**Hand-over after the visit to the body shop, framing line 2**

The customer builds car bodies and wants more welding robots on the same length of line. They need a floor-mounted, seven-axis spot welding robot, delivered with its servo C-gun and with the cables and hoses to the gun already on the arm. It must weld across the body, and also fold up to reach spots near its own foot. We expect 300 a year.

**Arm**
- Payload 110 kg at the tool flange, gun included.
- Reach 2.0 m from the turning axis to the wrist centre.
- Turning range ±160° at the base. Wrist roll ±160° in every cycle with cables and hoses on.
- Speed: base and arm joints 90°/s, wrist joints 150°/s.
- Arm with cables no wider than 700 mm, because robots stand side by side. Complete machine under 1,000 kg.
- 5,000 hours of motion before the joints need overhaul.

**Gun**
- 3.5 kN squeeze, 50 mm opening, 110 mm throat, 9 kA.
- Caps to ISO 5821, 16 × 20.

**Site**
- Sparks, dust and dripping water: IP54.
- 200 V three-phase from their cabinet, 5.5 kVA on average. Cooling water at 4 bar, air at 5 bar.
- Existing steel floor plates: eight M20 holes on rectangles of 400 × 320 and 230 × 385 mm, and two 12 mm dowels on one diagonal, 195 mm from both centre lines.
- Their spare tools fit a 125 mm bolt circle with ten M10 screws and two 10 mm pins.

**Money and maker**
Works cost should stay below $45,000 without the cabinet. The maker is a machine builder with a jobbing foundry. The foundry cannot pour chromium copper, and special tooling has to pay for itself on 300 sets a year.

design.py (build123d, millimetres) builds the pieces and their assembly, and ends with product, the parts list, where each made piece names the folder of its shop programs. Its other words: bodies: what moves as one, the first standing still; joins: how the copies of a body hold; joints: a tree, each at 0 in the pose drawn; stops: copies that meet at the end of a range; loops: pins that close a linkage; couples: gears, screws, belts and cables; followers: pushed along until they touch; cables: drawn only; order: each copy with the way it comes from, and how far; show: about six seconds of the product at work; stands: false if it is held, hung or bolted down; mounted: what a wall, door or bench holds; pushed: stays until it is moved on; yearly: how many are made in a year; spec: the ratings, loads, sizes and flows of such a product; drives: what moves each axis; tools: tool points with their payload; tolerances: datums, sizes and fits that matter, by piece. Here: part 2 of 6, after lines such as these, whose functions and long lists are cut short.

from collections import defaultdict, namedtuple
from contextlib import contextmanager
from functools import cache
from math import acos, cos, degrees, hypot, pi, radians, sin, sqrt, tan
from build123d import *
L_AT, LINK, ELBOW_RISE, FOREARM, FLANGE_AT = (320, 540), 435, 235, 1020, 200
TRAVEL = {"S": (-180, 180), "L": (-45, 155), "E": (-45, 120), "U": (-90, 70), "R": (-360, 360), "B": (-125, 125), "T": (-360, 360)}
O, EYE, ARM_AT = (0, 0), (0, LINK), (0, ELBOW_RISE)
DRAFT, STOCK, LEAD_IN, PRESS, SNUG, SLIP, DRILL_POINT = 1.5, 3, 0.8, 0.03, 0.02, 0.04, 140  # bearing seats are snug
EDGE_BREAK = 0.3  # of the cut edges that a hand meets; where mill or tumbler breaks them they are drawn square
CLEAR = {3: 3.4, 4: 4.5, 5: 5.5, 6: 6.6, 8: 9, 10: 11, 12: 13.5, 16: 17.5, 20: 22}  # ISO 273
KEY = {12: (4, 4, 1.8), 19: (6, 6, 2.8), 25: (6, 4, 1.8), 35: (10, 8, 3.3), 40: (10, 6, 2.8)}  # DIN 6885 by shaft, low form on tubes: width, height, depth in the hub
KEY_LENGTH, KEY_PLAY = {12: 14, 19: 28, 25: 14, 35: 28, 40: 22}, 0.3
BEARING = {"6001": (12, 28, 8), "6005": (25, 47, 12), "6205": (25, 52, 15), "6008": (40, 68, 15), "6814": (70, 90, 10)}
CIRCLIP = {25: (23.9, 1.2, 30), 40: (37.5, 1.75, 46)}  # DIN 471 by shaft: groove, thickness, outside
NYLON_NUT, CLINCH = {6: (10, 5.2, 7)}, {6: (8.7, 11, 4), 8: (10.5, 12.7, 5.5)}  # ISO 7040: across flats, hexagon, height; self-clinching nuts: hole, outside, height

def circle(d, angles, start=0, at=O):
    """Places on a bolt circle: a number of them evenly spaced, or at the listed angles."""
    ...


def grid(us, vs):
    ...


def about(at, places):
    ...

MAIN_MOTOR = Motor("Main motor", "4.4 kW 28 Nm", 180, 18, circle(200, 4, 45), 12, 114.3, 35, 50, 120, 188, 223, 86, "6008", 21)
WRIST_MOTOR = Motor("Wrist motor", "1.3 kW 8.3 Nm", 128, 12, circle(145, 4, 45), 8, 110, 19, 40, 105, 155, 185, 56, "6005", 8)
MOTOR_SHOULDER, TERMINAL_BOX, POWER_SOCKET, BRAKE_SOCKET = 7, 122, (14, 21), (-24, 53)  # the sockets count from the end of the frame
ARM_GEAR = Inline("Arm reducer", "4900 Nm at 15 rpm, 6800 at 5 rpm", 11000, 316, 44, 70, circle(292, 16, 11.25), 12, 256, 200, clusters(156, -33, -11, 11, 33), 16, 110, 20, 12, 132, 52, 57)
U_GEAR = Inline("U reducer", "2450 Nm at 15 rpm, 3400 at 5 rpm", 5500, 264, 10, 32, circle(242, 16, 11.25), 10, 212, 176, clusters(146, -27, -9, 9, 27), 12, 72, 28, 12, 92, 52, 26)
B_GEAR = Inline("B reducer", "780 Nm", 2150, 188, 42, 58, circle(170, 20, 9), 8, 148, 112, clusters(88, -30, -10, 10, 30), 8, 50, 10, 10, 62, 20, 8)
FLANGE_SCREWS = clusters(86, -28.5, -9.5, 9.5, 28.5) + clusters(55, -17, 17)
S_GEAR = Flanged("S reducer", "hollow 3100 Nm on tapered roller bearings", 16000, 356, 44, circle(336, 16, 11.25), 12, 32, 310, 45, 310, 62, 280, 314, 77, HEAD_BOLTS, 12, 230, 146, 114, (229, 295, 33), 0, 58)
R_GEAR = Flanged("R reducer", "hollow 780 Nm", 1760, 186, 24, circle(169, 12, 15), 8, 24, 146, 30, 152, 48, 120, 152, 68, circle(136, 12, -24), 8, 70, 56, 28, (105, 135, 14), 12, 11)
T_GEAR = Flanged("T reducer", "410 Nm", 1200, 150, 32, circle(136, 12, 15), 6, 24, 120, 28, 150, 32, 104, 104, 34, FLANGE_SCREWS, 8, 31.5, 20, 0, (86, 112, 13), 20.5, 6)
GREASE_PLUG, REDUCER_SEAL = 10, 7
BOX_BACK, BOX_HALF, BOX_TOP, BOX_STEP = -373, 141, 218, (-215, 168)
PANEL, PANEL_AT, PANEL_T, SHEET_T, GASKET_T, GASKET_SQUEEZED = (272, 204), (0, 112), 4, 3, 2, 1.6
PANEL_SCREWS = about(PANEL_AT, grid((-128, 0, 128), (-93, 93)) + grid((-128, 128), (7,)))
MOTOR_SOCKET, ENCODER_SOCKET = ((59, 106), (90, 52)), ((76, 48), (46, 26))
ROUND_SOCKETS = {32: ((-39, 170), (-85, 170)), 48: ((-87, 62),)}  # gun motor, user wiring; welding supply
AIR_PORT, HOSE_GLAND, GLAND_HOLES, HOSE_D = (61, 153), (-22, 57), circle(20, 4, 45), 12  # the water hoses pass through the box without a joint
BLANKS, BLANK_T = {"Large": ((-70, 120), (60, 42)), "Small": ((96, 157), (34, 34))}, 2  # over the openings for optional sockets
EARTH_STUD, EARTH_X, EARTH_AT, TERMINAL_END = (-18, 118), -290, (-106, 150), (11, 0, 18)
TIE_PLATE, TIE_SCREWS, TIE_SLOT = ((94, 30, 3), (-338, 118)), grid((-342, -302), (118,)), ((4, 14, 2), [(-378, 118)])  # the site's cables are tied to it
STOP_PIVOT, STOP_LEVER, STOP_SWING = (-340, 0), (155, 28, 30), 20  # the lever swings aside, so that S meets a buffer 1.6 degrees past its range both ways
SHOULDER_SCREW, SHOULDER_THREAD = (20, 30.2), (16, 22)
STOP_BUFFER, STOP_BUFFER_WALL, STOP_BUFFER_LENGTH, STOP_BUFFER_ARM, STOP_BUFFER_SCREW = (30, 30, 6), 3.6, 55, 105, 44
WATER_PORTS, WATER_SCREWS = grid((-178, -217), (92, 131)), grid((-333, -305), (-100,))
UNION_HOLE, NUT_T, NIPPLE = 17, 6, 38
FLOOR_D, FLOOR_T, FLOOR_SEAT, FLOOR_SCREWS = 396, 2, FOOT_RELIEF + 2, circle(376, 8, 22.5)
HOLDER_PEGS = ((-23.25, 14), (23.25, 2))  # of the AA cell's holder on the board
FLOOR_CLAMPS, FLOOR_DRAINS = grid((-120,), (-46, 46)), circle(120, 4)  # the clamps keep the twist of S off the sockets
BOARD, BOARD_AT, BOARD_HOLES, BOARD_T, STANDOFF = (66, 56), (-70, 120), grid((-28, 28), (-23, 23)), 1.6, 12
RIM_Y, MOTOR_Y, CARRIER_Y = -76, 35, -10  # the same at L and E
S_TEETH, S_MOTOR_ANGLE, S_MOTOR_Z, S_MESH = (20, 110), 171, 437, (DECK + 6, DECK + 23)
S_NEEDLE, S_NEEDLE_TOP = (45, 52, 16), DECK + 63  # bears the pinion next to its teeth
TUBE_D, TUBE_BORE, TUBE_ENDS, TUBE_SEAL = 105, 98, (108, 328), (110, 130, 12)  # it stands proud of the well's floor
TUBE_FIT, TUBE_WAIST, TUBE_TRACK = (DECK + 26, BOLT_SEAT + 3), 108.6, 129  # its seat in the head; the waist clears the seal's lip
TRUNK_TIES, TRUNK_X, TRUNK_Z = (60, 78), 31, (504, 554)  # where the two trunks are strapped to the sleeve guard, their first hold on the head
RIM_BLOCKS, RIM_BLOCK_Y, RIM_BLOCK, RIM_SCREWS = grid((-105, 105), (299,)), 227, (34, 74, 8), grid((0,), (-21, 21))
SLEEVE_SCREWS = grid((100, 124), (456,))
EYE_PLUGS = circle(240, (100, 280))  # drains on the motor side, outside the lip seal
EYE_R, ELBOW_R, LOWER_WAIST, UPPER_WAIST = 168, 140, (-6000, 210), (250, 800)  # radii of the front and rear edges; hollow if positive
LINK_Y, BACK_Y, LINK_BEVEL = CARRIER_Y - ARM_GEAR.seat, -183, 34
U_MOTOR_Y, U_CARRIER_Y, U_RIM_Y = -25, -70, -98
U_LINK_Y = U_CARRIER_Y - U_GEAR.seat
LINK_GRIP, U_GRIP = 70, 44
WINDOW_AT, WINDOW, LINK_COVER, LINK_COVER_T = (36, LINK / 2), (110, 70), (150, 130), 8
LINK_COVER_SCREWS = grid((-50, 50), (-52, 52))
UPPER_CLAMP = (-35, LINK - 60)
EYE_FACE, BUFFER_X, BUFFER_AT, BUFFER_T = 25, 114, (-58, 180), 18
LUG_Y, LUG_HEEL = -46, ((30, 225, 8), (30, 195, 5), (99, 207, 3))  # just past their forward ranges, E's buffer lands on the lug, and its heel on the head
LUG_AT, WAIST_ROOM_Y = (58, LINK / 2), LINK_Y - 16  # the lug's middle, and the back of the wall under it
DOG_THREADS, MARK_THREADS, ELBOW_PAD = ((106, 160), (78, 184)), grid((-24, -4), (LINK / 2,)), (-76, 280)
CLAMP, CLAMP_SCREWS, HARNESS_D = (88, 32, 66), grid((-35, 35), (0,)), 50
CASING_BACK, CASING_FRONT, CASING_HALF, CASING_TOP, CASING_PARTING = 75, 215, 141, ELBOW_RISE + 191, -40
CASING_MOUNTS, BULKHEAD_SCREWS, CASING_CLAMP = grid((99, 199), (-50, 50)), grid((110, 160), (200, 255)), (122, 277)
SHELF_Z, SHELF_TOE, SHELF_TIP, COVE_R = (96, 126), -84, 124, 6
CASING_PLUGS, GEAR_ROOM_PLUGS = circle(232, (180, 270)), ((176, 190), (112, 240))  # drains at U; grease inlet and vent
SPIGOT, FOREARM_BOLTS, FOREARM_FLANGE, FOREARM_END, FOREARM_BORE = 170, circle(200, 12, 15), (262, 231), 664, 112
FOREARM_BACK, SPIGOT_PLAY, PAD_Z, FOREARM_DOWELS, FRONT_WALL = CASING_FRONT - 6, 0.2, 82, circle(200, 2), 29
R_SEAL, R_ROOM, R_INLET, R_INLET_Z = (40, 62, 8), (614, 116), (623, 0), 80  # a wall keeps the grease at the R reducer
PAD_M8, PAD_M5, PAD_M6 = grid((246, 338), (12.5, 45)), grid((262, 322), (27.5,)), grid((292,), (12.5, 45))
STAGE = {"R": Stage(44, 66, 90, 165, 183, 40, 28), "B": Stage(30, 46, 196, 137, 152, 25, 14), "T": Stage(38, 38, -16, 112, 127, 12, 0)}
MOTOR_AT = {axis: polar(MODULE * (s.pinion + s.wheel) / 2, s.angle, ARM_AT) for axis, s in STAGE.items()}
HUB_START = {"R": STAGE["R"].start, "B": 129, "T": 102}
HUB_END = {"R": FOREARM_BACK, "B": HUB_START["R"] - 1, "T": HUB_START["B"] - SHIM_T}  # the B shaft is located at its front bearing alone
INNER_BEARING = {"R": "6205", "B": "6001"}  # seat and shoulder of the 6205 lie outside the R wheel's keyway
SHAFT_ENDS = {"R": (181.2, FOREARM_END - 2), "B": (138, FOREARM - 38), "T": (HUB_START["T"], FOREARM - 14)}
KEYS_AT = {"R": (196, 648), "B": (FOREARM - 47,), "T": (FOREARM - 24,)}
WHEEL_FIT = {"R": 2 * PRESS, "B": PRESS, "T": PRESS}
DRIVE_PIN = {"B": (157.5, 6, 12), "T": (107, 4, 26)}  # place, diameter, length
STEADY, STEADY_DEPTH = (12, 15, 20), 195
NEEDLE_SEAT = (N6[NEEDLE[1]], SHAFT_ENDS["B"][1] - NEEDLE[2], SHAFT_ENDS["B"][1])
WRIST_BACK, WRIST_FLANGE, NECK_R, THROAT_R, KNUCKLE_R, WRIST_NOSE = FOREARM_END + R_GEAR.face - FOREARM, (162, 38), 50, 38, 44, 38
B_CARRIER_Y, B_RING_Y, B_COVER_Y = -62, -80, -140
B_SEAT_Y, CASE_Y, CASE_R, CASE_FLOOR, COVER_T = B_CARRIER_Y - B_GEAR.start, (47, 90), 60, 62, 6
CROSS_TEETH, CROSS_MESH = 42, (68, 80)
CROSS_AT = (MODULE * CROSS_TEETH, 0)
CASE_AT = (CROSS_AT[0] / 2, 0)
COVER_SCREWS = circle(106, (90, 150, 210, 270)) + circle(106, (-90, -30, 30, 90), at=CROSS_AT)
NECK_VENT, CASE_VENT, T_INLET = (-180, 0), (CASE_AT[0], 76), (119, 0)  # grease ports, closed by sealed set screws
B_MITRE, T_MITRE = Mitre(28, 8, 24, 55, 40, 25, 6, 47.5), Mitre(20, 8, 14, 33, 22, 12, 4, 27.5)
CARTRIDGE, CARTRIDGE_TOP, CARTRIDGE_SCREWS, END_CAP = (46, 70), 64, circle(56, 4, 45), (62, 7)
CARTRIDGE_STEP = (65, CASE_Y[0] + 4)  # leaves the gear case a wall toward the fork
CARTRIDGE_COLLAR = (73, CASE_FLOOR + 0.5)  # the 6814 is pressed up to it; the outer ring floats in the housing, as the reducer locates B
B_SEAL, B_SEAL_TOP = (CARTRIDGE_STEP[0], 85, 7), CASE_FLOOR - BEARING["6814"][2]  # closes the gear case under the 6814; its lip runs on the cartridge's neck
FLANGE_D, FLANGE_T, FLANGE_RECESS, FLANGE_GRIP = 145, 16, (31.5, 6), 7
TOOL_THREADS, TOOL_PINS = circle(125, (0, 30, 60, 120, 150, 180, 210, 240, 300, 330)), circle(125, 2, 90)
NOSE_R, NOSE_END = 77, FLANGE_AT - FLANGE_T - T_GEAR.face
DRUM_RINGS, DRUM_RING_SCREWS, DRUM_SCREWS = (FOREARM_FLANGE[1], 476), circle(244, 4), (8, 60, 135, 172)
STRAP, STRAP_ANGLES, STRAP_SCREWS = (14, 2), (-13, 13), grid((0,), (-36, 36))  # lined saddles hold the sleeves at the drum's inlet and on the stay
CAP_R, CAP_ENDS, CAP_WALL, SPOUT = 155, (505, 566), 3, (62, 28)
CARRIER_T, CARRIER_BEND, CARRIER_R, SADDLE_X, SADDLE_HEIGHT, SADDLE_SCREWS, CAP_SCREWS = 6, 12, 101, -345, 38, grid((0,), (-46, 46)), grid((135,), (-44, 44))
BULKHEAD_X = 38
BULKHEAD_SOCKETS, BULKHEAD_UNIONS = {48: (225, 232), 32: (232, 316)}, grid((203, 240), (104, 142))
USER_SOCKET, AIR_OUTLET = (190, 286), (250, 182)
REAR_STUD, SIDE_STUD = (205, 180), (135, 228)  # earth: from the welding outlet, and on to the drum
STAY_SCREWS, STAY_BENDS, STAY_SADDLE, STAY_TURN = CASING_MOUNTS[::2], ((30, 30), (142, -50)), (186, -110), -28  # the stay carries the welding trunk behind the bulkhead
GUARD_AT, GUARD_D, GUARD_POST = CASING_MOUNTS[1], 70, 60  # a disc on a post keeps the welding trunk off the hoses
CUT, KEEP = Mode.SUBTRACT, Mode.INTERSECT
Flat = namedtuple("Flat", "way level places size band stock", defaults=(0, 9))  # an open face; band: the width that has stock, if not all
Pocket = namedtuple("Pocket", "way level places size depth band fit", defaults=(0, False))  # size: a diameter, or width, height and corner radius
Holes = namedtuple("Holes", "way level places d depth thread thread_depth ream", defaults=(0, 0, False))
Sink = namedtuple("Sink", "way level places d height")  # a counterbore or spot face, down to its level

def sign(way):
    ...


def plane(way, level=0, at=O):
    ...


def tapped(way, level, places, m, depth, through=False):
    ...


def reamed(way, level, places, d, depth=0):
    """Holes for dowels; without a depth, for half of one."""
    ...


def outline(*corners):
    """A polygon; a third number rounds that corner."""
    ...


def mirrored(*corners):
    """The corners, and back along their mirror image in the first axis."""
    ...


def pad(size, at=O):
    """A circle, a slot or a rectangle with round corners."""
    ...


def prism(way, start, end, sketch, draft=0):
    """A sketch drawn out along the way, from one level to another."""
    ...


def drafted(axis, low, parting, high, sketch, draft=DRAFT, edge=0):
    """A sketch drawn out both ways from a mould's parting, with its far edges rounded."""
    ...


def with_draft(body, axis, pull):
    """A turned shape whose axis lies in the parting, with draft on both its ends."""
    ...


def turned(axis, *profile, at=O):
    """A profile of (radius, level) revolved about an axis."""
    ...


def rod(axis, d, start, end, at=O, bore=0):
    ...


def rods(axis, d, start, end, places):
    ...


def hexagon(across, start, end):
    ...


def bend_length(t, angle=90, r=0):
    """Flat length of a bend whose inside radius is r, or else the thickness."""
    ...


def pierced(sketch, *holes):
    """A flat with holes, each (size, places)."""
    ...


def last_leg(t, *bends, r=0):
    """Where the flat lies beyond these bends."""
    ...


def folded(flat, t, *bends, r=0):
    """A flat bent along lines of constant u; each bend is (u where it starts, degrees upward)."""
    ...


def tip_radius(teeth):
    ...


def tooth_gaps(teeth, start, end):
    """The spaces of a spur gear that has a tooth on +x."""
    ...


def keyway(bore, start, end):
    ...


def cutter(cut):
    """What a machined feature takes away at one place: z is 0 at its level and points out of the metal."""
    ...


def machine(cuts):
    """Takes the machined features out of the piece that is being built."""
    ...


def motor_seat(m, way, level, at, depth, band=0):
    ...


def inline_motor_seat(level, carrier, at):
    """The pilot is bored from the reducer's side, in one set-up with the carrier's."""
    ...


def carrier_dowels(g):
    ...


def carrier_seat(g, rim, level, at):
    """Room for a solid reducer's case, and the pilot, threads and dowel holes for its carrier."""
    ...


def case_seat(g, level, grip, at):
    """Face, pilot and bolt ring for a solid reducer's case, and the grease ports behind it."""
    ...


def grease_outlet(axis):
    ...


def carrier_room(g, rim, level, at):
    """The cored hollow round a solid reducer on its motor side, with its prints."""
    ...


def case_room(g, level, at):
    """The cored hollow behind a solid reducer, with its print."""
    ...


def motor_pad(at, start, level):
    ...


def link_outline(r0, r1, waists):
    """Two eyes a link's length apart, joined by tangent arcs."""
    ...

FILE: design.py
def link_back(sketch, parting, eyes):
    """The harness side of a link: bevelled all round, with a low disc on each eye."""
    with BuildPart() as part:
        add(prism("-Y", parting, BACK_Y + 3, sketch, DRAFT))
        chamfer(part.faces().sort_by(Axis.Y)[0].edges(), LINK_BEVEL)
        fillet([e for e in part.edges() if e.bounding_box().size.Y < 0.1 and e.center().Y < parting - 9], 10)
        for at, r in eyes:
            add(turned("Y", (0, BACK_Y + 4), (r - 42, BACK_Y + 4), (r - 45, BACK_Y), (0, BACK_Y), at=at))
    return part.solid()


LOWER_PARTING, UPPER_PARTING = LINK_Y - 12, RIM_Y - STOCK


@cache
def lower_link_skin():
    sketch = link_outline(EYE_R, EYE_R, LOWER_WAIST)
    with BuildPart() as part:
        add(prism("+Y", LOWER_PARTING, LINK_Y - 5, sketch, DRAFT))
        fillet(part.faces().sort_by(Axis.Y)[-1].edges(), 5)
        add(link_back(sketch, LOWER_PARTING, ((O, EYE_R), (EYE, EYE_R))))
        for at in (O, EYE):
            add(prism("+Y", LINK_Y - 6, LINK_Y + STOCK, pad(ARM_GEAR.flange + 4, at), 10))
        add(prism("+Y", LINK_Y - 6, LINK_Y - 1, outline((40, 180, 8), (118, 138, 8), (118, 215, 20), (50, 245, 12)), 10))  # seats for the optional stop dogs
        add(prism("+Y", LINK_Y - 6, LINK_Y - 1, pad((56, 70, 22), (-20, LINK / 2)), 10))
        folded_over = Pos(*EYE) * Rot(0, 0, -TRAVEL["E"][1] - 1) * Pos(BUFFER_X + BUFFER_T, BUFFER_AT[1])
        anvil = [(*tuple((folded_over * Pos(0, v)).position)[:2], 3) for v in (19, -26)]
        add(prism("+Y", LINK_Y - 6, LUG_Y, outline(*anvil, *LUG_HEEL), 1.1))
        add(prism("-Y", BACK_Y + 4, BACK_Y - STOCK, pad((LINK_COVER[0] + 8, LINK_COVER[1] + 8, 16), WINDOW_AT), 10))
        add(drafted("Y", LOWER_PARTING - 26, LOWER_PARTING, LOWER_PARTING + 5, pad((50, 16, 4), (0, 4 - EYE_R))))  # pad for the zero mark
    return part.solid()


@cache
def lower_link_rooms():
    """The cored waist with its window, and the hollows for both reducers"""
    with BuildSketch() as sketch:
        add(pad((200, 300), WINDOW_AT))
        with Locations(O, EYE):
            Circle(EYE_R - 3, mode=CUT)
        fillet(sketch.vertices(), 14)
    with BuildPart() as part:
        add(prism("-Y", WAIST_ROOM_Y, BACK_Y + 24, sketch.face(), DRAFT))
        fillet([e for e in part.edges() if e.bounding_box().size.Y < 0.1], 8)
        add(prism("-Y", BACK_Y + 30, BACK_Y - 40, pad((*WINDOW, 20), WINDOW_AT), DRAFT))
    return [part.solid(), case_room(ARM_GEAR, LINK_Y, O), case_room(ARM_GEAR, LINK_Y, EYE)]


LOWER_LINK_CUTS = [
    *case_seat(ARM_GEAR, LINK_Y, LINK_GRIP, O),
    *case_seat(ARM_GEAR, LINK_Y, LINK_GRIP, EYE),
    Pocket("+Y", LOWER_PARTING + 6, [(0, -EYE_R - 12)], (80, 22, 10), 34),
    Pocket("-Y", BACK_Y - STOCK, [WINDOW_AT], (LINK_COVER[0] + 14, LINK_COVER[1] + 14, 16), STOCK, 46),
    tapped("-Y", BACK_Y, about(WINDOW_AT, LINK_COVER_SCREWS), 8, 15),
    tapped("+Y", LINK_Y - 1, DOG_THREADS, 12, 15, True),
    tapped("+Y", LINK_Y - 1, MARK_THREADS, 6, 9),
]


def make_lower_link():
    with BuildPart() as part:
        add(lower_link_skin())
        add(lower_link_rooms(), mode=CUT)
        machine(LOWER_LINK_CUTS)
    return part.part


@cache
def upper_link_skin():
    sketch = link_outline(EYE_R, ELBOW_R, UPPER_WAIST)
    with BuildPart() as front:
        add(prism("+Y", UPPER_PARTING, 40, sketch, DRAFT))
        add(prism("+X", -200, 200, outline((EYE_FACE, -200), (EYE_FACE, 165, 110), (-59, 262, 40), (-59, 600), (60, 600), (60, -200))), mode=CUT)  # the crank
        fillet([e for e in front.edges() if e.bounding_box().min.Y > UPPER_PARTING + 5 and e.geom_type != GeomType.LINE], 16)
    with BuildPart() as back:
        add(link_back(sketch, UPPER_PARTING, ((EYE, ELBOW_R),)))
        add(turned("Y", (0, UPPER_PARTING), (EYE_R + 8, UPPER_PARTING), (232, -108, 60), (296, BACK_Y - 4), (0, BACK_Y - 4)), mode=CUT)
        add(prism("+Y", BACK_Y - 4, UPPER_PARTING, outline((-100, 149), (200, 322), (200, 0)), 1.5), mode=CUT)  # clears the lower link when E is folded
    with BuildPart() as part:
        add([front.part, back.part])
        add(turned("Y", (0, U_LINK_Y + STOCK), (ELBOW_R + 5, U_LINK_Y + STOCK), (ELBOW_R + 9, -40), (0, -40), at=EYE), mode=CUT)
        for x, tip, root in ((-200, 322, 352), (0, 308, 324)):  # the horns beside the elbow end bluntly
            add(prism("+X", x, x + 200, outline((-50, tip), (U_LINK_Y + STOCK, root), (U_LINK_Y + STOCK, 600), (-50, 600))), mode=CUT)
        add(motor_pad(O, 24, MOTOR_Y))
        add(prism("+Y", UPPER_PARTING, UPPER_PARTING + 32, pad((50, 10, 4), (0, 1 - EYE_R)), DRAFT))  # pad for the zero mark
        add(prism("+Y", UPPER_PARTING, UPPER_PARTING + 50, pad((36, 42, 4), (BUFFER_X - 14, BUFFER_AT[1])), 2))  # seat of the buffer
        add(prism("+Y", UPPER_PARTING + 15, -54, pad((24, 38, 4), ELBOW_PAD), 5))  # pad for the zero mark of U
    return part.solid()


@cache
def upper_link_rooms():
    """The cored crank, and the hollows for both reducers"""
    with BuildPart() as part:
        add(drafted("X", -108, -20, 64, outline((-62, 60), (-62, 232, 10), (6, 154, 30), (6, 60)), edge=6))
        add(rod("Y", ARM_GEAR.body + 24, -70, 20), mode=CUT)
        add(carrier_room(ARM_GEAR, RIM_Y, CARRIER_Y, O))
    bosses = rods("Y", 24, BACK_Y, BACK_Y + 18, about(UPPER_CLAMP, CLAMP_SCREWS))  # keep the clamp's threads out of the grease
    return [part.solid(), case_room(U_GEAR, U_LINK_Y, EYE) - bosses]


UPPER_LINK_CUTS = [
    Pocket("-Y", RIM_Y - STOCK, [O], 2 * EYE_R + 14, STOCK, 20),
    Pocket("-Y", UPPER_PARTING, [(0, -EYE_R - 12)], (80, 22, 10), 34),
    *carrier_seat(ARM_GEAR, RIM_Y, CARRIER_Y, O),
    Pocket("+Y", MOTOR_Y + STOCK, [O], (200, 200, 20), STOCK, 66),
    *inline_motor_seat(MOTOR_Y, CARRIER_Y, O),
    tapped("+Y", EYE_FACE, EYE_PLUGS, GREASE_PLUG, 42, True),
    grease_outlet("E"),
    *case_seat(U_GEAR, U_LINK_Y, U_GRIP, EYE),
    tapped("-Y", BACK_Y, about(UPPER_CLAMP, CLAMP_SCREWS), 8, 10),
    Pocket("-Y", UPPER_PARTING, [(BUFFER_X + 11, BUFFER_AT[1])], (22, 64, 10), 51, 7),
    tapped("+X", BUFFER_X, [BUFFER_AT], 8, 15),
    tapped("+Y", -54, about(ELBOW_PAD, grid((0,), (-9, 9))), 6, 9),
]


def make_upper_link():
    with BuildPart() as part:
        add(upper_link_skin())
        add(upper_link_rooms(), mode=CUT)
        machine(UPPER_LINK_CUTS)
    return part.part


# ---------------------------------------------------------------- elbow casing and forearm
@cache
def casing_skin():
    half, top = CASING_HALF + STOCK, CASING_TOP + 9
    section = outline((-52, -92, 8), (2, -92, 12), (half, 84, 60), (half, 292, 30), (66, top), (-66, top), (-half, 292, 30), (-half, 146, 14), (-52, 102, 10))
    side = outline((95, -88), (128, -88, 10), (178, 10, 150), (196, 84, 20), (CASING_FRONT + 5.5, 100), (CASING_FRONT + 5.5, CASING_TOP + 5),
                   (CASING_BACK - 7, CASING_TOP + 5), (CASING_BACK - 7, 96), (95, 96, 8))
    (under, over), root = SHELF_Z, U_MOTOR_Y - 6
    with BuildPart() as shelf:
        add(prism("+Y", root, SHELF_TIP, outline((SHELF_TOE - 10, under), (90, under), (90, over), (-45, over, 60)), 1.1))
        add(prism("+Z", under, over, outline((SHELF_TOE, root), (90, root), (90, SHELF_TIP), (CASING_BACK, SHELF_TIP))), mode=KEEP)
    with BuildPart() as bay:
        add(prism("+Y", U_MOTOR_Y - 1, 0, pad((300, 300, 9), (under - 150, under - 149))))
        fillet(bay.faces().sort_by(Axis.Y)[0].edges(), COVE_R)
    with BuildPart() as part:
        add(prism("+X", 0, 300, section))
        add(drafted("Y", -150, CASING_PARTING, 150, side, 1.1), mode=KEEP)
        add(prism("-Y", 150, -18, outline((108, -86, 7), (186, 86, 14), (108, 86, 14)), DRAFT), mode=CUT)  # pocket in the gusset
        add(turned("Y", (0, U_RIM_Y - STOCK), (ELBOW_R - 1.6, U_RIM_Y - STOCK), (ELBOW_R, CASING_PARTING), (ELBOW_R - 0.3, U_MOTOR_Y - 5, 7), (0, U_MOTOR_Y - 5)))
        add([shelf.part, motor_pad(O, U_MOTOR_Y - 6, U_MOTOR_Y - STOCK - 1)])
        add(drafted("Y", U_RIM_Y + 4, CASING_PARTING, U_MOTOR_Y - 6, outline((0, 110), (0, ELBOW_R - 0.5), (120, ELBOW_R - 0.5), (120, 60))))  # fills the neck between disc and box
        add(prism("+Y", root, U_MOTOR_Y - 1 + COVE_R, pad((172, 194, 12), (16, 4)), 5) - bay.part)  # the cove at the foot of web and shelf
        for d, places in ((148, [O]), (32, MAIN_MOTOR.bolts)):  # the motor bears on a ring and four bosses
            add([prism("+Y", U_MOTOR_Y - 2, U_MOTOR_Y + STOCK, pad(d, at), 10) for at in places])
    return part.solid()


@cache
def casing_rooms():
    """The cored gear room, and the U reducer's room"""
    section = outline((-50, 136, 30), (0, 112, 30), (119, 112, 24), (119, 280, 30), (48, 402, 24), (-48, 402, 24), (-119, 280, 30), (-119, 170, 24))
    with BuildPart() as part:
        add(prism("+X", CASING_BACK + 22, CASING_FRONT - FRONT_WALL, section))
        fillet([e for e in part.edges() if e.bounding_box().size.X < 0.1], 6)
        add(rod("X", SPIGOT - 2 * STOCK, CASING_FRONT - FRONT_WALL - 6, CASING_FRONT + 12, ARM_AT))
    return [part.solid(), carrier_room(U_GEAR, U_RIM_Y, U_CARRIER_Y, O)]


CASING_CUTS = [
    Flat("+X", CASING_FRONT, [(0, 268)], (300, 350)),
    Pocket("+X", CASING_FRONT, [ARM_AT], SPIGOT, FRONT_WALL + 1, 5, True),
    tapped("+X", CASING_FRONT, about(ARM_AT, FOREARM_BOLTS), 10, 22.5),
    reamed("+X", CASING_FRONT, about(ARM_AT, FOREARM_DOWELS), 10),
    Pocket("-X", CASING_BACK - 8, [(0, 293)], (310, 294, 10), 8),
    *(cut for at in MOTOR_AT.values() for cut in motor_seat(WRIST_MOTOR, "-X", CASING_BACK, at, 29)),
    Pocket("-Y", U_RIM_Y - STOCK, [O], 2 * ELBOW_R + 4, STOCK, 20),
    *carrier_seat(U_GEAR, U_RIM_Y, U_CARRIER_Y, O),
    Pocket("+Y", U_MOTOR_Y + STOCK, [O], 150, STOCK, 26),
    Sink("+Y", U_MOTOR_Y, MAIN_MOTOR.bolts, 34, STOCK),
    *inline_motor_seat(U_MOTOR_Y, U_CARRIER_Y, O),
    tapped("+Y", U_MOTOR_Y - 5, CASING_PLUGS, GREASE_PLUG, 50, True),
    grease_outlet("U"),
    *(Flat(way, sign(way) * CASING_HALF, [(145, 200)], (160, 260)) for way in ("+Y", "-Y")),
    tapped("+Y", CASING_HALF, BULKHEAD_SCREWS, 8, 15),
    tapped("-Y", -CASING_HALF, GEAR_ROOM_PLUGS, GREASE_PLUG, 22, True),
    tapped("-Y", -CASING_HALF, about(CASING_CLAMP, CLAMP_SCREWS), 8, 15),
    *(Pocket(way, sign(way) * 74, [(145, CASING_TOP + 11)], (180, 22, 10), 75, 7) for way in ("+Y", "-Y")),
    tapped("+Z", CASING_TOP, CASING_MOUNTS, 8, 14),
]


def make_elbow_casing():
    with BuildPart() as part:
        add(casing_skin())
        add(casing_rooms(), mode=CUT)
        machine(CASING_CUTS)
    return part.part

@cache
def forearm_skin():
    (d, face), back, end, rim = FOREARM_FLANGE, FOREARM_BACK - STOCK, FOREARM_END + STOCK, R_GEAR.flange / 2
    with BuildPart() as part:
        tube = turned("X", (0, CASING_FRONT), (80, CASING_FRONT), (80, 405, 12), (70, 420, 12), (70, 598, 30), (rim, 632, 12), (rim, end + 1), (0, end + 1))
        add([with_draft(body, "X", "Z") for body in (tube, rod("X", SPIGOT + 2 * STOCK, back - 1, face), rod("X", d + 2 * STOCK, CASING_FRONT - 5, face + 5))])
        add(prism("+Z", 40, PAD_Z + STOCK, pad((128, 64, 8), (face + 62, 27)), 2))
    return part.solid()


@cache
def forearm_room():
    """The cored bore"""
    r, seat, wall = FOREARM_BORE / 2, R_GEAR.pilot / 2 - STOCK, R_ROOM[0]
    return turned("X", (0, 150), (27, 150), (27, 234), (r, 238, 10), (r, wall - 14, 10), (27, wall - 13), (27, wall + STOCK), (r - 1, wall + STOCK, 3), (r - 1, 635), (seat, 636), (seat, 730), (0, 730))


FOREARM_BORES = [
    Pocket("-X", FOREARM_BACK, [O], BEARING["6008"][1] - SNUG, BEARING["6008"][2], 0, True),
    Pocket("-X", FOREARM_BACK, [O], 61, 30),
    Pocket("+X", FOREARM_END, [O], R_GEAR.pilot, R_GEAR.back + 2, 7, True),
    Pocket("+X", FOREARM_END, [O], R_ROOM[1], FOREARM_END - R_ROOM[0]),
    Pocket("+X", R_ROOM[0], [O], *R_SEAL[1:], 0, True),
]
FOREARM_CUTS = [
    Holes("-X", CASING_FRONT, FOREARM_BOLTS, CLEAR[10], 17),
    reamed("-X", CASING_FRONT, FOREARM_DOWELS, 10, 18),
    Sink("+Z", R_INLET_Z, [R_INLET], 20, 14),
    tapped("+Z", R_INLET_Z, [R_INLET], GREASE_PLUG, 12)._replace(depth=R_INLET_Z - R_ROOM[1] / 2 + 1),
    tapped("-X", CASING_FRONT, DRUM_RING_SCREWS, 6, 16, True),
    tapped("+X", FOREARM_END, R_GEAR.bolts, R_GEAR.screw, 19),
    Pocket("+Z", PAD_Z + STOCK + 1, [(FOREARM_FLANGE[1] + 67, 27)], (130, 90, 10), STOCK + 1),
    tapped("+Z", PAD_Z, PAD_M8, 8, 14),
    tapped("+Z", PAD_Z, PAD_M6, 6, 11),
    tapped("+Z", PAD_Z, PAD_M5, 5, 9),
]


def make_forearm():
    d, face = FOREARM_FLANGE
    with BuildPart() as part:
        add(forearm_skin())
        add(forearm_room(), mode=CUT)
        r = (SPIGOT - SPIGOT_PLAY) / 2
        add(turned("X", (0, 190), (0, FOREARM_BACK), (r - LEAD_IN, FOREARM_BACK), (r, FOREARM_BACK + LEAD_IN), (r, CASING_FRONT), (d / 2, CASING_FRONT),
                   (d / 2, face), (86, face), (86, face + 6), (150, face + 6), (150, 190)), mode=CUT)  # spigot and flange are turned
        add(rod("X", 200, FOREARM_END, FOREARM_END + 9), mode=CUT)
        machine(FOREARM_BORES + FOREARM_CUTS)
    return part.part


# ---------------------------------------------------------------- wrist castings
WRIST_SEAT = WRIST_BACK + WRIST_FLANGE[1]


@cache
def wrist_skin():
    r, hub = WRIST_FLANGE[0] / 2, B_GEAR.carrier / 2 + 4
    with BuildPart() as part:
        add(with_draft(rod("X", 2 * r, WRIST_BACK - 4, WRIST_SEAT + 4), "X", "Z"))
        add(with_draft(turned("X", (0, WRIST_SEAT), (NECK_R + 7, WRIST_SEAT), (NECK_R, WRIST_SEAT + 8, 8), (NECK_R, -150, 80), (THROAT_R, -95, 80),
                              (THROAT_R - 1, WRIST_NOSE + STOCK), (0, WRIST_NOSE + STOCK)), "X", "Z"))
        add(with_draft(turned("Y", (0, B_CARRIER_Y - 7), (hub, B_CARRIER_Y - 7), (hub, -44, 4), (KNUCKLE_R, -40, 4), (KNUCKLE_R, KNUCKLE_R + 4), (0, KNUCKLE_R + 4)), "Y", "Z"))
    return part.solid()


@cache
def wrist_room():
    """The cored bore"""
    r = R_GEAR.spigot / 2 - STOCK
    return turned("X", (0, WRIST_BACK - 50), (r, WRIST_BACK - 50), (r, -150, 40), (22, -95, 40), (22, WRIST_NOSE + 45), (0, WRIST_NOSE + 45))


WRIST_CUTS = [
    Flat("-X", WRIST_BACK, [O], WRIST_FLANGE[0] + 8, 56),
    Pocket("-X", WRIST_BACK, [O], R_GEAR.spigot, 6, 5, True),
    Holes("-X", WRIST_BACK, R_GEAR.posts, CLEAR[R_GEAR.post_screw], WRIST_FLANGE[1] + 4),
    Pocket("+X", KNUCKLE_R + 1, [O], 2 * THROAT_R, KNUCKLE_R + 1 - WRIST_NOSE, 18),
    Pocket("+X", WRIST_NOSE, [O], END_CAP[0], WRIST_NOSE + B_MITRE.back, 10, True),
    Pocket("+X", -B_MITRE.back, [O], BEARING["6205"][1] - SNUG, BEARING["6205"][2], 5, True),
    Flat("-Y", B_CARRIER_Y - 3, [O], B_GEAR.carrier + 16),
    Pocket("-Y", B_CARRIER_Y - 3, [O], B_GEAR.carrier, 3, 0, True),
    Pocket("-Y", B_CARRIER_Y, [O], END_CAP[0] - 1, 56),
    tapped("-Y", B_CARRIER_Y, B_GEAR.posts, B_GEAR.post_screw, B_GEAR.reach + 2),
    reamed("-Y", B_CARRIER_Y, carrier_dowels(B_GEAR), B_GEAR.dowel),
    Flat("+Y", KNUCKLE_R, [O], 2 * KNUCKLE_R + 8),
    Pocket("+Y", KNUCKLE_R, [O], CARTRIDGE[0], 26, 0, True),
    tapped("+Y", KNUCKLE_R, CARTRIDGE_SCREWS, 5, 12),
    tapped("-Y", -NECK_R, [NECK_VENT], 6, 18, True),
]
WRIST_SEAT_BORE = 2 * NECK_R + 16  # the bolt seat is faced from behind, outside this diameter


def make_wrist_body():
    with BuildPart() as part:
        add(wrist_skin())
        add(wrist_room(), mode=CUT)
        add(rod("X", 200, WRIST_SEAT, WRIST_SEAT + 6, bore=WRIST_SEAT_BORE), mode=CUT)
        machine(WRIST_CUTS)
    return part.part


def gear_case(r):
    return CROSS_AT[0] + 2 * r, 2 * r, r


@cache
def bend_housing_skin():
    ring = B_GEAR.flange / 2
    with BuildPart() as fork:  # where the wrist body swings
        add(prism("+Y", B_RING_Y, CASE_Y[0], outline(*mirrored((56, 7), (84, 46), (124, 90), (124, 120), (-120, 120)))))
        add(turned("Y", (0, B_RING_Y), (64, B_RING_Y), (64, -39), (55, -33), (0, -33)))
        add(turned("Y", (0, 20), (26, 20), (37, 31), (37, CASE_Y[0]), (0, CASE_Y[0]), at=CROSS_AT), mode=CUT)
    with BuildPart() as part:
        add(with_draft(rod("X", 2 * NOSE_R, 50, NOSE_END + 4), "X", "Y"))
        with BuildSketch(plane("+X", 30)):
            add(pad((80, 172, 14), (-62, 0)))
        with BuildSketch(plane("+X", 96)):
            add(pad((80, 118, 14), (-60, 0)))
        with BuildSketch(plane("+X", NOSE_END - 6)):
            add(pad((50, 50, 14), (-45, 0)))
        loft()
        add(fork.part, mode=CUT)
        add(rod("Y", 75, 36, CASE_Y[0] + 1, CROSS_AT))  # collar round the cartridge's seat
        add(turned("Y", (0, B_RING_Y), (ring + 1, B_RING_Y, 4), (ring, B_SEAT_Y - STOCK), (0, B_SEAT_Y - STOCK)))
        add(prism("+Y", CASE_Y[0], CASE_Y[1] + STOCK, pad(gear_case(CASE_R + 1), CASE_AT), DRAFT))
        add(prism("-Y", CASE_Y[1] + 9, CASE_FLOOR + STOCK, pad(gear_case(44), CASE_AT), 2), mode=CUT)
        add(prism("+Y", B_SEAT_Y - 9, B_RING_Y, pad(B_GEAR.body - 5), 2), mode=CUT)
    return part.solid()


BEND_HOUSING_CUTS = [
    Flat("-Y", B_SEAT_Y, [O], B_GEAR.flange + 10, 32),
    Pocket("-Y", B_SEAT_Y, [O], B_GEAR.body, B_GEAR.start - 5, 14, True),
    tapped("-Y", B_SEAT_Y, B_GEAR.bolts, B_GEAR.screw, 17),
    Flat("+Y", CASE_Y[1], [CASE_AT], gear_case(CASE_R + 4)[:2]),
    Pocket("+Y", CASE_Y[1], [CASE_AT], gear_case(47), CASE_Y[1] - CASE_FLOOR),
    Pocket("+Y", CASE_FLOOR, [O], BEARING["6814"][1] + SNUG, BEARING["6814"][2], 0, True),
    Pocket("+Y", B_SEAL_TOP, [O], B_SEAL[1], B_SEAL[2] + STOCK, 0, True),
    Pocket("+Y", CASE_FLOOR, [CROSS_AT], CARTRIDGE[1] + 0.5, CASE_FLOOR - CARTRIDGE_STEP[1] + 0.5),
    Pocket("+Y", CARTRIDGE_STEP[1], [CROSS_AT], CARTRIDGE_STEP[0] + 0.5, CARTRIDGE_STEP[1] - KNUCKLE_R),
    Pocket("+Y", KNUCKLE_R, [CROSS_AT], CARTRIDGE[0], 68, 0, True),
    tapped("+Y", KNUCKLE_R, about(CROSS_AT, CARTRIDGE_SCREWS), 5, 12),
    tapped("+Y", CASE_Y[1], COVER_SCREWS, 5, 12),
    *(tapped(way, sign(way) * (CASE_R + 1), [CASE_VENT], 6, 14, True) for way in ("+Z", "-Z")),
    tapped("+Z", NOSE_R, [T_INLET], 6, 9)._replace(depth=NOSE_R - CARTRIDGE[0] / 2 + 2),
    Flat("+X", NOSE_END, [O], 2 * NOSE_R + 8),
    Pocket("+X", NOSE_END, [O], T_GEAR.pilot, T_GEAR.back + 2, 0, True),
    Pocket("+X", NOSE_END - T_GEAR.back - 2, [O], CARTRIDGE[0] - 1, 30),
    tapped("+X", NOSE_END, T_GEAR.bolts, T_GEAR.screw, 14),
]


def make_bend_housing():
    with BuildPart() as part:
        add(bend_housing_skin())
        machine(BEND_HOUSING_CUTS)
    return part.part


# ---------------------------------------------------------------- gears and shafts
S_SHAFT_END = S_MOTOR_Z - MAIN_MOTOR.nose
S_NECK = (S_MESH[1], S_MESH[1] + 20, 34)  # room for the hob
S_JOURNAL = (S_NECK[1] + 2, S_SHAFT_END - 16)
S_PINION = [(4.5, S_MESH[0] + 14), (7.5, S_MESH[0] + 14), (7.5, S_MESH[0]), (tip_radius(S_TEETH[0]), S_MESH[0]), (tip_radius(S_TEETH[0]), S_NECK[1]),
            *((S_NEEDLE[0] / 2, z) for z in S_JOURNAL), (26, S_SHAFT_END - 12), (26, S_SHAFT_END + 39), (25, S_SHAFT_END + 40), (MAIN_MOTOR.shaft / 2 + LEAD_IN, S_SHAFT_END + 40),
            (MAIN_MOTOR.shaft / 2, S_SHAFT_END + 40 - LEAD_IN), (MAIN_MOTOR.shaft / 2, S_SHAFT_END), (4.5, S_SHAFT_END)]
S_KEYWAY = (S_SHAFT_END + 8, S_SHAFT_END + 40)
S_RUN_OUT = Holes("+X", 26, [(0, S_KEYWAY[0])], 14, 13)  # for the slotting tool
S_WEB, S_WHEEL_SCREWS = (S_MESH[0] + 3, S_MESH[0] + 10), circle(130, 6)
S_WHEEL = [(S_GEAR.bore / 2, S_WEB[0]), (S_GEAR.hub / 2, S_WEB[0]), (S_GEAR.hub / 2, S_MESH[0] + LEAD_IN), (S_GEAR.hub / 2 + LEAD_IN, S_MESH[0]), (tip_radius(S_TEETH[1]), S_MESH[0]),
           (tip_radius(S_TEETH[1]), S_MESH[1]), (96, S_MESH[1]), (92, S_WEB[1]), (S_GEAR.bore / 2, S_WEB[1])]
S_WHEEL_CUTS = [Holes("+Z", S_WEB[1], S_WHEEL_SCREWS, CLEAR[6], 8)]


def make_s_pinion():
    with BuildPart() as part:
        revolve(Plane.XZ * outline(*S_PINION), Axis.Z)
        add(tooth_gaps(S_TEETH[0], *S_MESH), mode=CUT)
        add([keyway(MAIN_MOTOR.shaft, *S_KEYWAY), rod("Z", 60, *S_NECK[:2], bore=S_NECK[2])], mode=CUT)
        machine([S_RUN_OUT])
    return part.part


def make_s_centre_gear():
    with BuildPart() as part:
        revolve(Plane.XZ * outline(*S_WHEEL), Axis.Z)
        add(tooth_gaps(S_TEETH[1], *S_MESH), mode=CUT)
        machine(S_WHEEL_CUTS)
    return part.part


PINION_BACK, PINION_SEAT = CASING_BACK + MOTOR_SHOULDER, CASING_BACK + WRIST_MOTOR.nose + 4


def pinion_profile(axis):
    s, bore = STAGE[axis], WRIST_MOTOR.shaft / 2
    return [(bore, PINION_BACK + LEAD_IN), (bore + LEAD_IN, PINION_BACK), (17, PINION_BACK), (18, PINION_BACK + 1), (18, s.start),
            (tip_radius(s.pinion), s.start), (tip_radius(s.pinion), s.end), (13, s.end), (13, PINION_SEAT), (bore, PINION_SEAT)]


def make_pinion(axis):
    s = STAGE[axis]
    with BuildPart() as part:
        revolve(Plane.XZ * outline(*pinion_profile(axis)), Axis.Z)
        add(tooth_gaps(s.pinion, s.start, s.end), mode=CUT)
        add(keyway(WRIST_MOTOR.shaft, PINION_BACK, PINION_SEAT), mode=CUT)
    return part.part


def wheel_bore(axis):
    return STAGE[axis].shaft - WHEEL_FIT[axis]


def bearing_seat(axis):
    _, d, width = BEARING[INNER_BEARING[axis]]
    return d - SNUG, width


def wheel_profile(axis):
    """The wheels of R and B hold the bearing of the next shaft in."""
    s, bore, start, end = STAGE[axis], wheel_bore(axis) / 2, HUB_START[axis], HUB_END[axis]
    hub, nose = {"R": (33, 24), "B": (21, 14.2), "T": (13, 8.2)}[axis]
    outside = [(hub, start), (hub, s.start)] * (start < s.start) + [(tip_radius(s.wheel), s.start), (tip_radius(s.wheel), s.end)]
    outside += [(hub, s.end), (hub, end - 1.5)] * (end - 1.5 > s.end) + [(nose, end - 1.5), (nose, end), (bore + 0.5, end), (bore, end - 0.5)]
    if axis == "T":
        return [(bore, start), *outside]
    d, width = bearing_seat(axis)
    relief = [(bore, start + width + 1), (d / 2 - 2, start + width + 1), (d / 2 - 2, start + width)] if axis == "R" else [(bore, start + width)]
    return [*relief, (d / 2, start + width), (d / 2, start + 0.5), (d / 2 + 0.5, start), *outside]


def pin_hole(axis, slip=0):
    at, d, _ = DRIVE_PIN[axis]
    return Holes("+X", 22, [(0, at)], d + slip, 46, ream=True)


def make_wheel(axis):
    s = STAGE[axis]
    with BuildPart() as part:
        revolve(Plane.XZ * outline(*wheel_profile(axis)), Axis.Z)
        add(tooth_gaps(s.wheel, s.start, s.end), mode=CUT)
        if axis in DRIVE_PIN:
            machine([pin_hole(axis)])
        else:
            add(keyway(s.shaft, s.start + bearing_seat(axis)[1], HUB_END[axis]), mode=CUT)
    return part.part


def key_seat(shaft, *places):
    width, height, depth = KEY[shaft]
    return Pocket("+X", shaft / 2, [(0, at) for at in places], (width, KEY_LENGTH[shaft], width / 2), height - depth + KEY_PLAY)


CLIP_AT = {"R": FOREARM_BACK + BEARING["6008"][2], "B": FOREARM - B_MITRE.back - BEARING["6205"][2]}  # the bearings are pressed up to circlips


def clip_groove(axis):
    """Its wall at the bearing, its other wall, and its root."""
    root, t, _ = CIRCLIP[STAGE[axis].shaft]
    return CLIP_AT[axis], CLIP_AT[axis] + (t + 0.1) * (1 if axis == "R" else -1), root


STEADY_SEATS = [reamed(way, end, [O], STEADY[1], STEADY_DEPTH) for way, end in zip(("-Z", "+Z"), SHAFT_ENDS["B"])]  # each bush is pushed down to its step


def make_shaft(axis):
    s, (start, end) = STAGE[axis], SHAFT_ENDS[axis]
    with BuildPart() as part:
        add(rod("Z", s.shaft, start, end, bore=s.bore))
        chamfer(part.edges().filter_by(GeomType.CIRCLE).sort_by(SortBy.RADIUS)[-2:], LEAD_IN)
        if axis in CLIP_AT:
            *walls, root = clip_groove(axis)
            add(rod("Z", s.shaft + 2, *walls, bore=root), mode=CUT)
        machine([key_seat(s.shaft, *KEYS_AT[axis])])
        if axis in DRIVE_PIN:
            machine([pin_hole(axis, SLIP)])
        if axis == "B":
            add(rod("Z", *NEEDLE_SEAT), mode=CUT)
            machine(STEADY_SEATS)
    return part.part


CROSS_END, CROSS_PIN, CROSS_SEAT = T_MITRE.front + 0.5, T_MITRE.screw_at, 12 - SLIP
CROSS_SHAFT = [(0, CROSS_END), (5.5, CROSS_END), (CROSS_SEAT / 2, CROSS_END + 0.5), (CROSS_SEAT / 2, T_MITRE.back - 1), (6, T_MITRE.back), (6, CARTRIDGE_TOP), (8.2, CARTRIDGE_TOP), (8.2, CROSS_MESH[0]),
               (tip_radius(CROSS_TEETH), CROSS_MESH[0]), (tip_radius(CROSS_TEETH), CROSS_MESH[1]), (0, CROSS_MESH[1])]
CROSS_SHAFT_CUTS = [Holes("+X", 7, [(0, CROSS_PIN)], 4 + SLIP, 16, ream=True),
                    Holes("+Z", CROSS_MESH[1], CARTRIDGE_SCREWS, 14, 13)]  # the cartridge's screws go in through these


def make_cross_gear():
    with BuildPart() as part:
        revolve(Plane.XZ * outline(*CROSS_SHAFT), Axis.Z)
        add(tooth_gaps(CROSS_TEETH, *CROSS_MESH), mode=CUT)
        machine(CROSS_SHAFT_CUTS)
    return part.part


def cartridge_profile():
    (nose, flange), (_, seat, width), low, top = CARTRIDGE, BEARING["6001"], T_MITRE.back, CARTRIDGE_TOP
    nose, flange, seat, (neck, ledge) = (nose - SLIP) / 2, flange / 2, (seat - SNUG) / 2, CARTRIDGE_STEP
    collar, stop = CARTRIDGE_COLLAR
    return [(12, low + width), (seat, low + width), (seat, low + 0.5), (seat + 0.5, low), (nose - LEAD_IN, low), (nose, low + LEAD_IN), (nose, KNUCKLE_R),
            (neck / 2 - LEAD_IN, KNUCKLE_R), (neck / 2, KNUCKLE_R + 2),  # the cone opens the seal's lip
            (neck / 2, ledge), (flange - LEAD_IN, ledge), (flange, ledge + LEAD_IN), (flange, stop), (collar / 2, stop), (collar / 2, top),
            (seat + 0.5, top), (seat, top - 0.5), (seat, top - width), (12, top - width)]


CARTRIDGE_SEAT = KNUCKLE_R + 10
CARTRIDGE_CUTS = [Sink("+Z", CARTRIDGE_SEAT, CARTRIDGE_SCREWS, 10, 10), Holes("+Z", CARTRIDGE_SEAT, CARTRIDGE_SCREWS, CLEAR[5], 11)]


def make_bearing_cartridge():
    with BuildPart() as part:
        revolve(Plane.XZ * outline(*cartridge_profile()), Axis.Z)
        machine(CARTRIDGE_CUTS)
    return part.part


# The tube goes in from below, once the head is bolted down: its top is guided in the head's bore before the 13 degree cone
# opens the seal's lip from the air side. It is drawn up to its shoulder, 0.08 tight, and is set in retaining compound.
TUBE_SEATS = [(TUBE_SEAL[0], TUBE_ENDS[0], TUBE_TRACK), (TUBE_D + 0.08, *TUBE_FIT)]  # both are ground


def tube_profile():
    (low, top), (shoulder, floor), (track, fit) = TUBE_ENDS, TUBE_FIT, (d / 2 for d, _, _ in TUBE_SEATS)
    bore, waist, guide = TUBE_BORE / 2, TUBE_WAIST / 2, TUBE_D / 2 - 0.1
    return [(bore, top), (guide - 1, top), (guide, top - 4), (guide, floor + 1), (fit, floor), (fit, shoulder), (waist, shoulder),
            (waist, TUBE_TRACK + 3), (track, TUBE_TRACK), (track, low), (bore, low)]


def make_cable_tube():
    with BuildPart() as part:
        revolve(Plane.XZ * outline(*tube_profile()), Axis.Z)
    return part.part


# ---------------------------------------------------------------- covers, tool flange, panel
B_COVER_TOP, B_COVER_RIM = B_CARRIER_Y - B_GEAR.seat - B_COVER_Y, 9
B_COVER = [(0, 12), (B_GEAR.body / 2, 12), (B_GEAR.body / 2, LEAD_IN), (B_GEAR.body / 2 + LEAD_IN, 0), (B_GEAR.flange / 2, 0), (B_GEAR.flange / 2, B_COVER_RIM + 1),
           (86, B_COVER_TOP - 3), (76, B_COVER_TOP), (0, B_COVER_TOP)]
B_COVER_CUTS = [Sink("+Z", B_COVER_RIM, B_GEAR.bolts, 16, 11), Holes("+Z", B_COVER_RIM, B_GEAR.bolts, CLEAR[B_GEAR.screw], 10), tapped("+Z", B_COVER_TOP, [O], GREASE_PLUG, 8, True)]


def make_bend_cover():
    with BuildPart() as part:
        revolve(Plane.XZ * outline(*B_COVER), Axis.Z)
        machine(B_COVER_CUTS)
    return part.part


GEAR_COVER_CUTS = [Holes("+Z", COVER_T, COVER_SCREWS, CLEAR[5], COVER_T + 1)]


def gear_cover_flat():
    return pad(gear_case(CASE_R), CASE_AT)


def plate(flat, t, cuts=(), brushed=False):
    with BuildPart() as part:
        extrude(flat, t, dir=(0, 0, 1))
        if brushed:
            break_outline()
        if cuts:
            machine(cuts)
    return part.part


def break_outline():
    """Breaks the outline of a sheet on both sides; the chamfer runs on round its rounded corners."""
    chamfer([face.edges().sort_by(SortBy.LENGTH)[-1] for face in faces().sort_by(SortBy.AREA)[-2:]], EDGE_BREAK)


def make_gear_cover():
    return plate(gear_cover_flat(), COVER_T, GEAR_COVER_CUTS)


TOOL_FLANGE = [(0, -FLANGE_T), (FLANGE_D / 2 - 1, -FLANGE_T), (FLANGE_D / 2, 1 - FLANGE_T), (FLANGE_D / 2, -1), (FLANGE_D / 2 - 1, 0), (0, 0)]
TOOL_FLANGE_CUTS = [
    Pocket("-Z", -FLANGE_T, [O], T_GEAR.spigot, 4.5, 0, True),
    Pocket("+Z", 0, [O], *FLANGE_RECESS, 0, True),
    Sink("+Z", FLANGE_GRIP - FLANGE_T, FLANGE_SCREWS, 20, FLANGE_T - FLANGE_GRIP),
    Holes("+Z", FLANGE_GRIP - FLANGE_T, FLANGE_SCREWS, CLEAR[8], FLANGE_GRIP + 0.5),
    tapped("+Z", 0, TOOL_THREADS, 10, FLANGE_T, True),
    Holes("+Z", 0, TOOL_PINS, 10, FLANGE_T + 2, ream=True),
]


def make_tool_flange():
    with BuildPart() as part:
        revolve(Plane.XZ * outline(*TOOL_FLANGE), Axis.Z)
        machine(TOOL_FLANGE_CUTS)
    return part.part


def socket_screws(size):
    return grid((-size[0] / 2 - 7, size[0] / 2 + 7), (4 - size[1] / 2, size[1] / 2 - 4))


def blank_screws(size):
    return grid(*((5.5 - side / 2, side / 2 - 5.5) for side in size))


PANEL_CUTS = [*(tapped("+Z", PANEL_T, about(at, blank_screws(size)), 4, PANEL_T, True) for at, size in BLANKS.values()),
              *(tapped("+Z", PANEL_T, about(at, socket_screws(size)), 4, PANEL_T, True) for at, size in (MOTOR_SOCKET, ENCODER_SOCKET)),
              Holes("+Z", PANEL_T, about(BOARD_AT, BOARD_HOLES), 4.2, PANEL_T + 1), Holes("+Z", PANEL_T, [EARTH_STUD], 6, PANEL_T + 1)]


def panel_flat():
    return pierced(pad((*PANEL, 6), PANEL_AT), (CLEAR[6], PANEL_SCREWS), (UNION_HOLE, [AIR_PORT]), *((d + 0.5, places) for d, places in (*ROUND_SOCKETS.items(), (48, [HOSE_GLAND]))),
                   *(((*size, 3), [at]) for at, size in (MOTOR_SOCKET, ENCODER_SOCKET)), *(((w - 18, h - 18, 3), [at]) for at, (w, h) in BLANKS.values()))


def blank_flat(which):
    _, size = BLANKS[which]
    return pierced(pad((*size, 3)), (CLEAR[4], blank_screws(size)))


def make_blank(which):
    return plate(blank_flat(which), BLANK_T)


def tie_plate_flat():
    return pierced(pad(*TIE_PLATE), (CLEAR[6], TIE_SCREWS), TIE_SLOT)


def make_tie_plate():
    return plate(tie_plate_flat(), SHEET_T)


STOP_LEVER_CUTS = [Holes("+Z", STOP_LEVER[2], [O], SHOULDER_SCREW[0] + 0.5, STOP_LEVER[2] + 1)]


def stop_lever_flat():
    length, width, _ = STOP_LEVER
    return outline(*mirrored((length, width / 2, 6), (45, width / 2, 30), (15, 22, 20), (-22, 22, 18)))


def make_stop_lever():
    return plate(stop_lever_flat(), STOP_LEVER[2], STOP_LEVER_CUTS)


STOP_BUFFER_CUTS = [Holes("+Z", STOP_BUFFER[1], [(STOP_BUFFER_SCREW, 0)], 10, STOP_BUFFER[1] + 1)]  # wide, so that the tube can be set against its cheek


def make_stop_buffer():
    (w, h, r), wall = STOP_BUFFER, STOP_BUFFER_WALL
    with BuildPart() as part:
        add(prism("+X", 0, STOP_BUFFER_LENGTH, pierced(pad(STOP_BUFFER, (0, h / 2)), ((w - 2 * wall, h - 2 * wall, r - wall), [(0, h / 2)]))))
        machine(STOP_BUFFER_CUTS)
    return part.part


def make_connector_panel():
    return plate(panel_flat(), PANEL_T, PANEL_CUTS)


FLOOR_CLAMP_SCREWS = [(x, y + u) for x, y in FLOOR_CLAMPS for u, _ in CLAMP_SCREWS]
FLOOR_CUTS = [Holes("+Z", FLOOR_T, FLOOR_CLAMP_SCREWS, CLINCH[8][0], FLOOR_T + 1)]


def floor_flat():
    return pierced(pad(FLOOR_D), (CLEAR[6], FLOOR_SCREWS + FLOOR_DRAINS))


def make_base_floor():
    return plate(floor_flat(), FLOOR_T, FLOOR_CUTS, brushed=True)


def gasket_flat():
    return pierced(pad((*PANEL, 6), PANEL_AT), (CLEAR[6], PANEL_SCREWS), ((240, 170, 8), [PANEL_AT]))


def make_panel_gasket():
    return plate(gasket_flat(), GASKET_T)


def make_battery_board():
    return plate(pierced(pad(BOARD), (3.2, BOARD_HOLES), (2.6, HOLDER_PEGS)), BOARD_T)


WATER_BEND = (-BOX_BACK, -90)


def water_bracket_flat():
    down = lambda z: WATER_BEND[0] + bend_length(SHEET_T) + BOX_TOP - SHEET_T - z
    shape = outline((292, 85, 6), (345, 85, 6), (345, 155, 6), (down(70), 155, 6), (down(70), 240, 6), (292, 240, 30))
    return pierced(shape, (CLEAR[6], [(-x, -y) for x, y in WATER_SCREWS]), (UNION_HOLE, [(down(z), -y) for y, z in WATER_PORTS]))


def make_water_bracket():
    with BuildPart() as part:
        add(folded(water_bracket_flat(), SHEET_T, WATER_BEND))
    return part.part


LINK_COVER_CUTS = [tapped("+Z", LINK_COVER_T, CLAMP_SCREWS, 8, LINK_COVER_T, True)]


def link_cover_flat():
    return pierced(pad((*LINK_COVER, 12)), (CLEAR[8], LINK_COVER_SCREWS))


def make_link_cover():
    return plate(link_cover_flat(), LINK_COVER_T, LINK_COVER_CUTS)

def rim_block_flat():
    return pierced(pad((*RIM_BLOCK[:2], RIM_BLOCK[0] / 2)), (CLEAR[8], RIM_SCREWS))


def make_rim_block():
    return plate(rim_block_flat(), RIM_BLOCK[2])


SLEEVE_BEND = (-TRUNK_X - HARNESS_D / 2 - 2 * SHEET_T, -90)  # its tongue reaches into the well


def sleeve_guard_flat():
    (low, high), tip = TRUNK_Z, SLEEVE_BEND[0] + bend_length(SHEET_T) + 48
    shape = outline((-88, 444, 5), (-136, 444, 5), (-136, high, 5), (tip, high, 5), (tip, low, 5), (-88, low, 5))
    return pierced(shape, (CLEAR[6], [(-x, z) for x, z in SLEEVE_SCREWS]))


def make_sleeve_guard():
    with BuildPart() as part:
        add(folded(sleeve_guard_flat(), SHEET_T, SLEEVE_BEND))
    return part.part


# ---------------------------------------------------------------- welding harness
BULKHEAD_BEND = (-BULKHEAD_X - 2 * SHEET_T, 90)
BULKHEAD_CUTS = [Holes("+X", -BULKHEAD_X, [(REAR_STUD[1], REAR_STUD[0] - CASING_HALF)], 6, SHEET_T + 1), Holes("+Z", SHEET_T, [(-SIDE_STUD[0], SIDE_STUD[1])], 6, SHEET_T + 1)]


def bulkhead_flat():
    out = lambda y: BULKHEAD_BEND[0] + bend_length(SHEET_T) + y - CASING_HALF - 2 * SHEET_T
    shape = outline((-175, 180, 8), (out(168), 180, 6), (out(180), 84, 8), (out(270), 84, 8), (out(270), 365, 8), (out(168), 365, 8), (out(168), 275, 6), (-175, 275, 8))
    return pierced(shape, (CLEAR[8], [(-x, z) for x, z in BULKHEAD_SCREWS]), (UNION_HOLE, [(out(y), z) for y, z in (*BULKHEAD_UNIONS, AIR_OUTLET)]),
                   *((d + 0.5, [(out(y), z)]) for d, (y, z) in (*BULKHEAD_SOCKETS.items(), (32, USER_SOCKET))))


def hose_guard_flat():
    return pierced(pad(GUARD_D), (CLEAR[8], [O]))


def make_hose_guard():
    return plate(hose_guard_flat(), SHEET_T)


def make_guard_post():
    with BuildPart() as part:
        add([screw_shank(8, 12), hexagon(13, 0, GUARD_POST)])
        add(rod("Z", 8, GUARD_POST - 16, GUARD_POST), mode=CUT)
    return part.part


def make_bulkhead():
    with BuildPart() as part:
        add(folded(bulkhead_flat(), SHEET_T, BULKHEAD_BEND))
        machine(BULKHEAD_CUTS)
    return part.part


STAY_SEAT = last_leg(CARRIER_T, *STAY_BENDS, r=CARRIER_BEND) * Pos(*STAY_SADDLE, CARRIER_T) * Rot(0, 0, STAY_TURN)
STAY_THREADS = tapped("+Z", 0, STRAP_SCREWS, 5, CARRIER_T, True)


def stay_flat():
    (u, v), holes, ((first, _), (second, _)) = STAY_SADDLE, [(-x, -y) for x, y in STAY_SCREWS], STAY_BENDS
    front, side = holes[1]
    shape = outline((front - 14, side - 30, 6), (front - 14, side + 14, 6), (-80, side + 14, 20), (first - 14, v + 68, 20), (second - 14, v + 68, 8), (second - 7, v + 46, 8), (u + 30, v + 46, 8),
                    (u + 30, v - 46, 8), (second - 14, v - 46, 8), (first + 26, v + 14, 20), (first - 34, v + 14, 20), (-100, side - 30, 20))
    return pierced(shape, (CLEAR[8], holes))


def make_trunk_stay():
    with BuildPart() as part:
        add(folded(stay_flat(), CARRIER_T, *STAY_BENDS, r=CARRIER_BEND))
        break_outline()
        add([STAY_SEAT * Pos(*at) * cutter(STAY_THREADS) for at in STRAP_SCREWS], mode=CUT)
    return part.part


CARRIER_FOOT, CARRIER_ARC = CARRIER_R - CARRIER_T - CARRIER_BEND, bend_length(CARRIER_T, 90, CARRIER_BEND)


def along_carrier(x):
    return CARRIER_FOOT + CARRIER_ARC + WRIST_SEAT - CARRIER_BEND - x


CARRIER_BENDS = ((CARRIER_FOOT, -90), (along_carrier(CAP_ENDS[1] - FOREARM + CARRIER_T + CARRIER_BEND), 90))
CARRIER_CUTS = [Holes("+X", CARRIER_R, [(v, SADDLE_X - WRIST_SEAT) for _, v in SADDLE_SCREWS], CLINCH[6][0], CARRIER_T + 1)]


def carrier_flat():
    ear = lambda r: CARRIER_BENDS[1][0] + CARRIER_ARC + r - CARRIER_R - CARRIER_BEND
    fork = CARRIER_BENDS[1][0] - 12
    shape = outline(*mirrored((36, 59, 4), (ear(150), 59, 6), (ear(150), 33, 6), (fork, 33, 6)))
    return pierced(shape, (WRIST_SEAT_BORE + 1, [O]), (CLEAR[8], circle(136, (-45, -15, 15, 45))), (CLEAR[5], [(ear(r), v) for r, v in CAP_SCREWS]))


def make_conduit_carrier():
    with BuildPart() as part:
        add(folded(carrier_flat(), CARRIER_T, *CARRIER_BENDS, r=CARRIER_BEND))
        machine(CARRIER_CUTS)
    return part.part
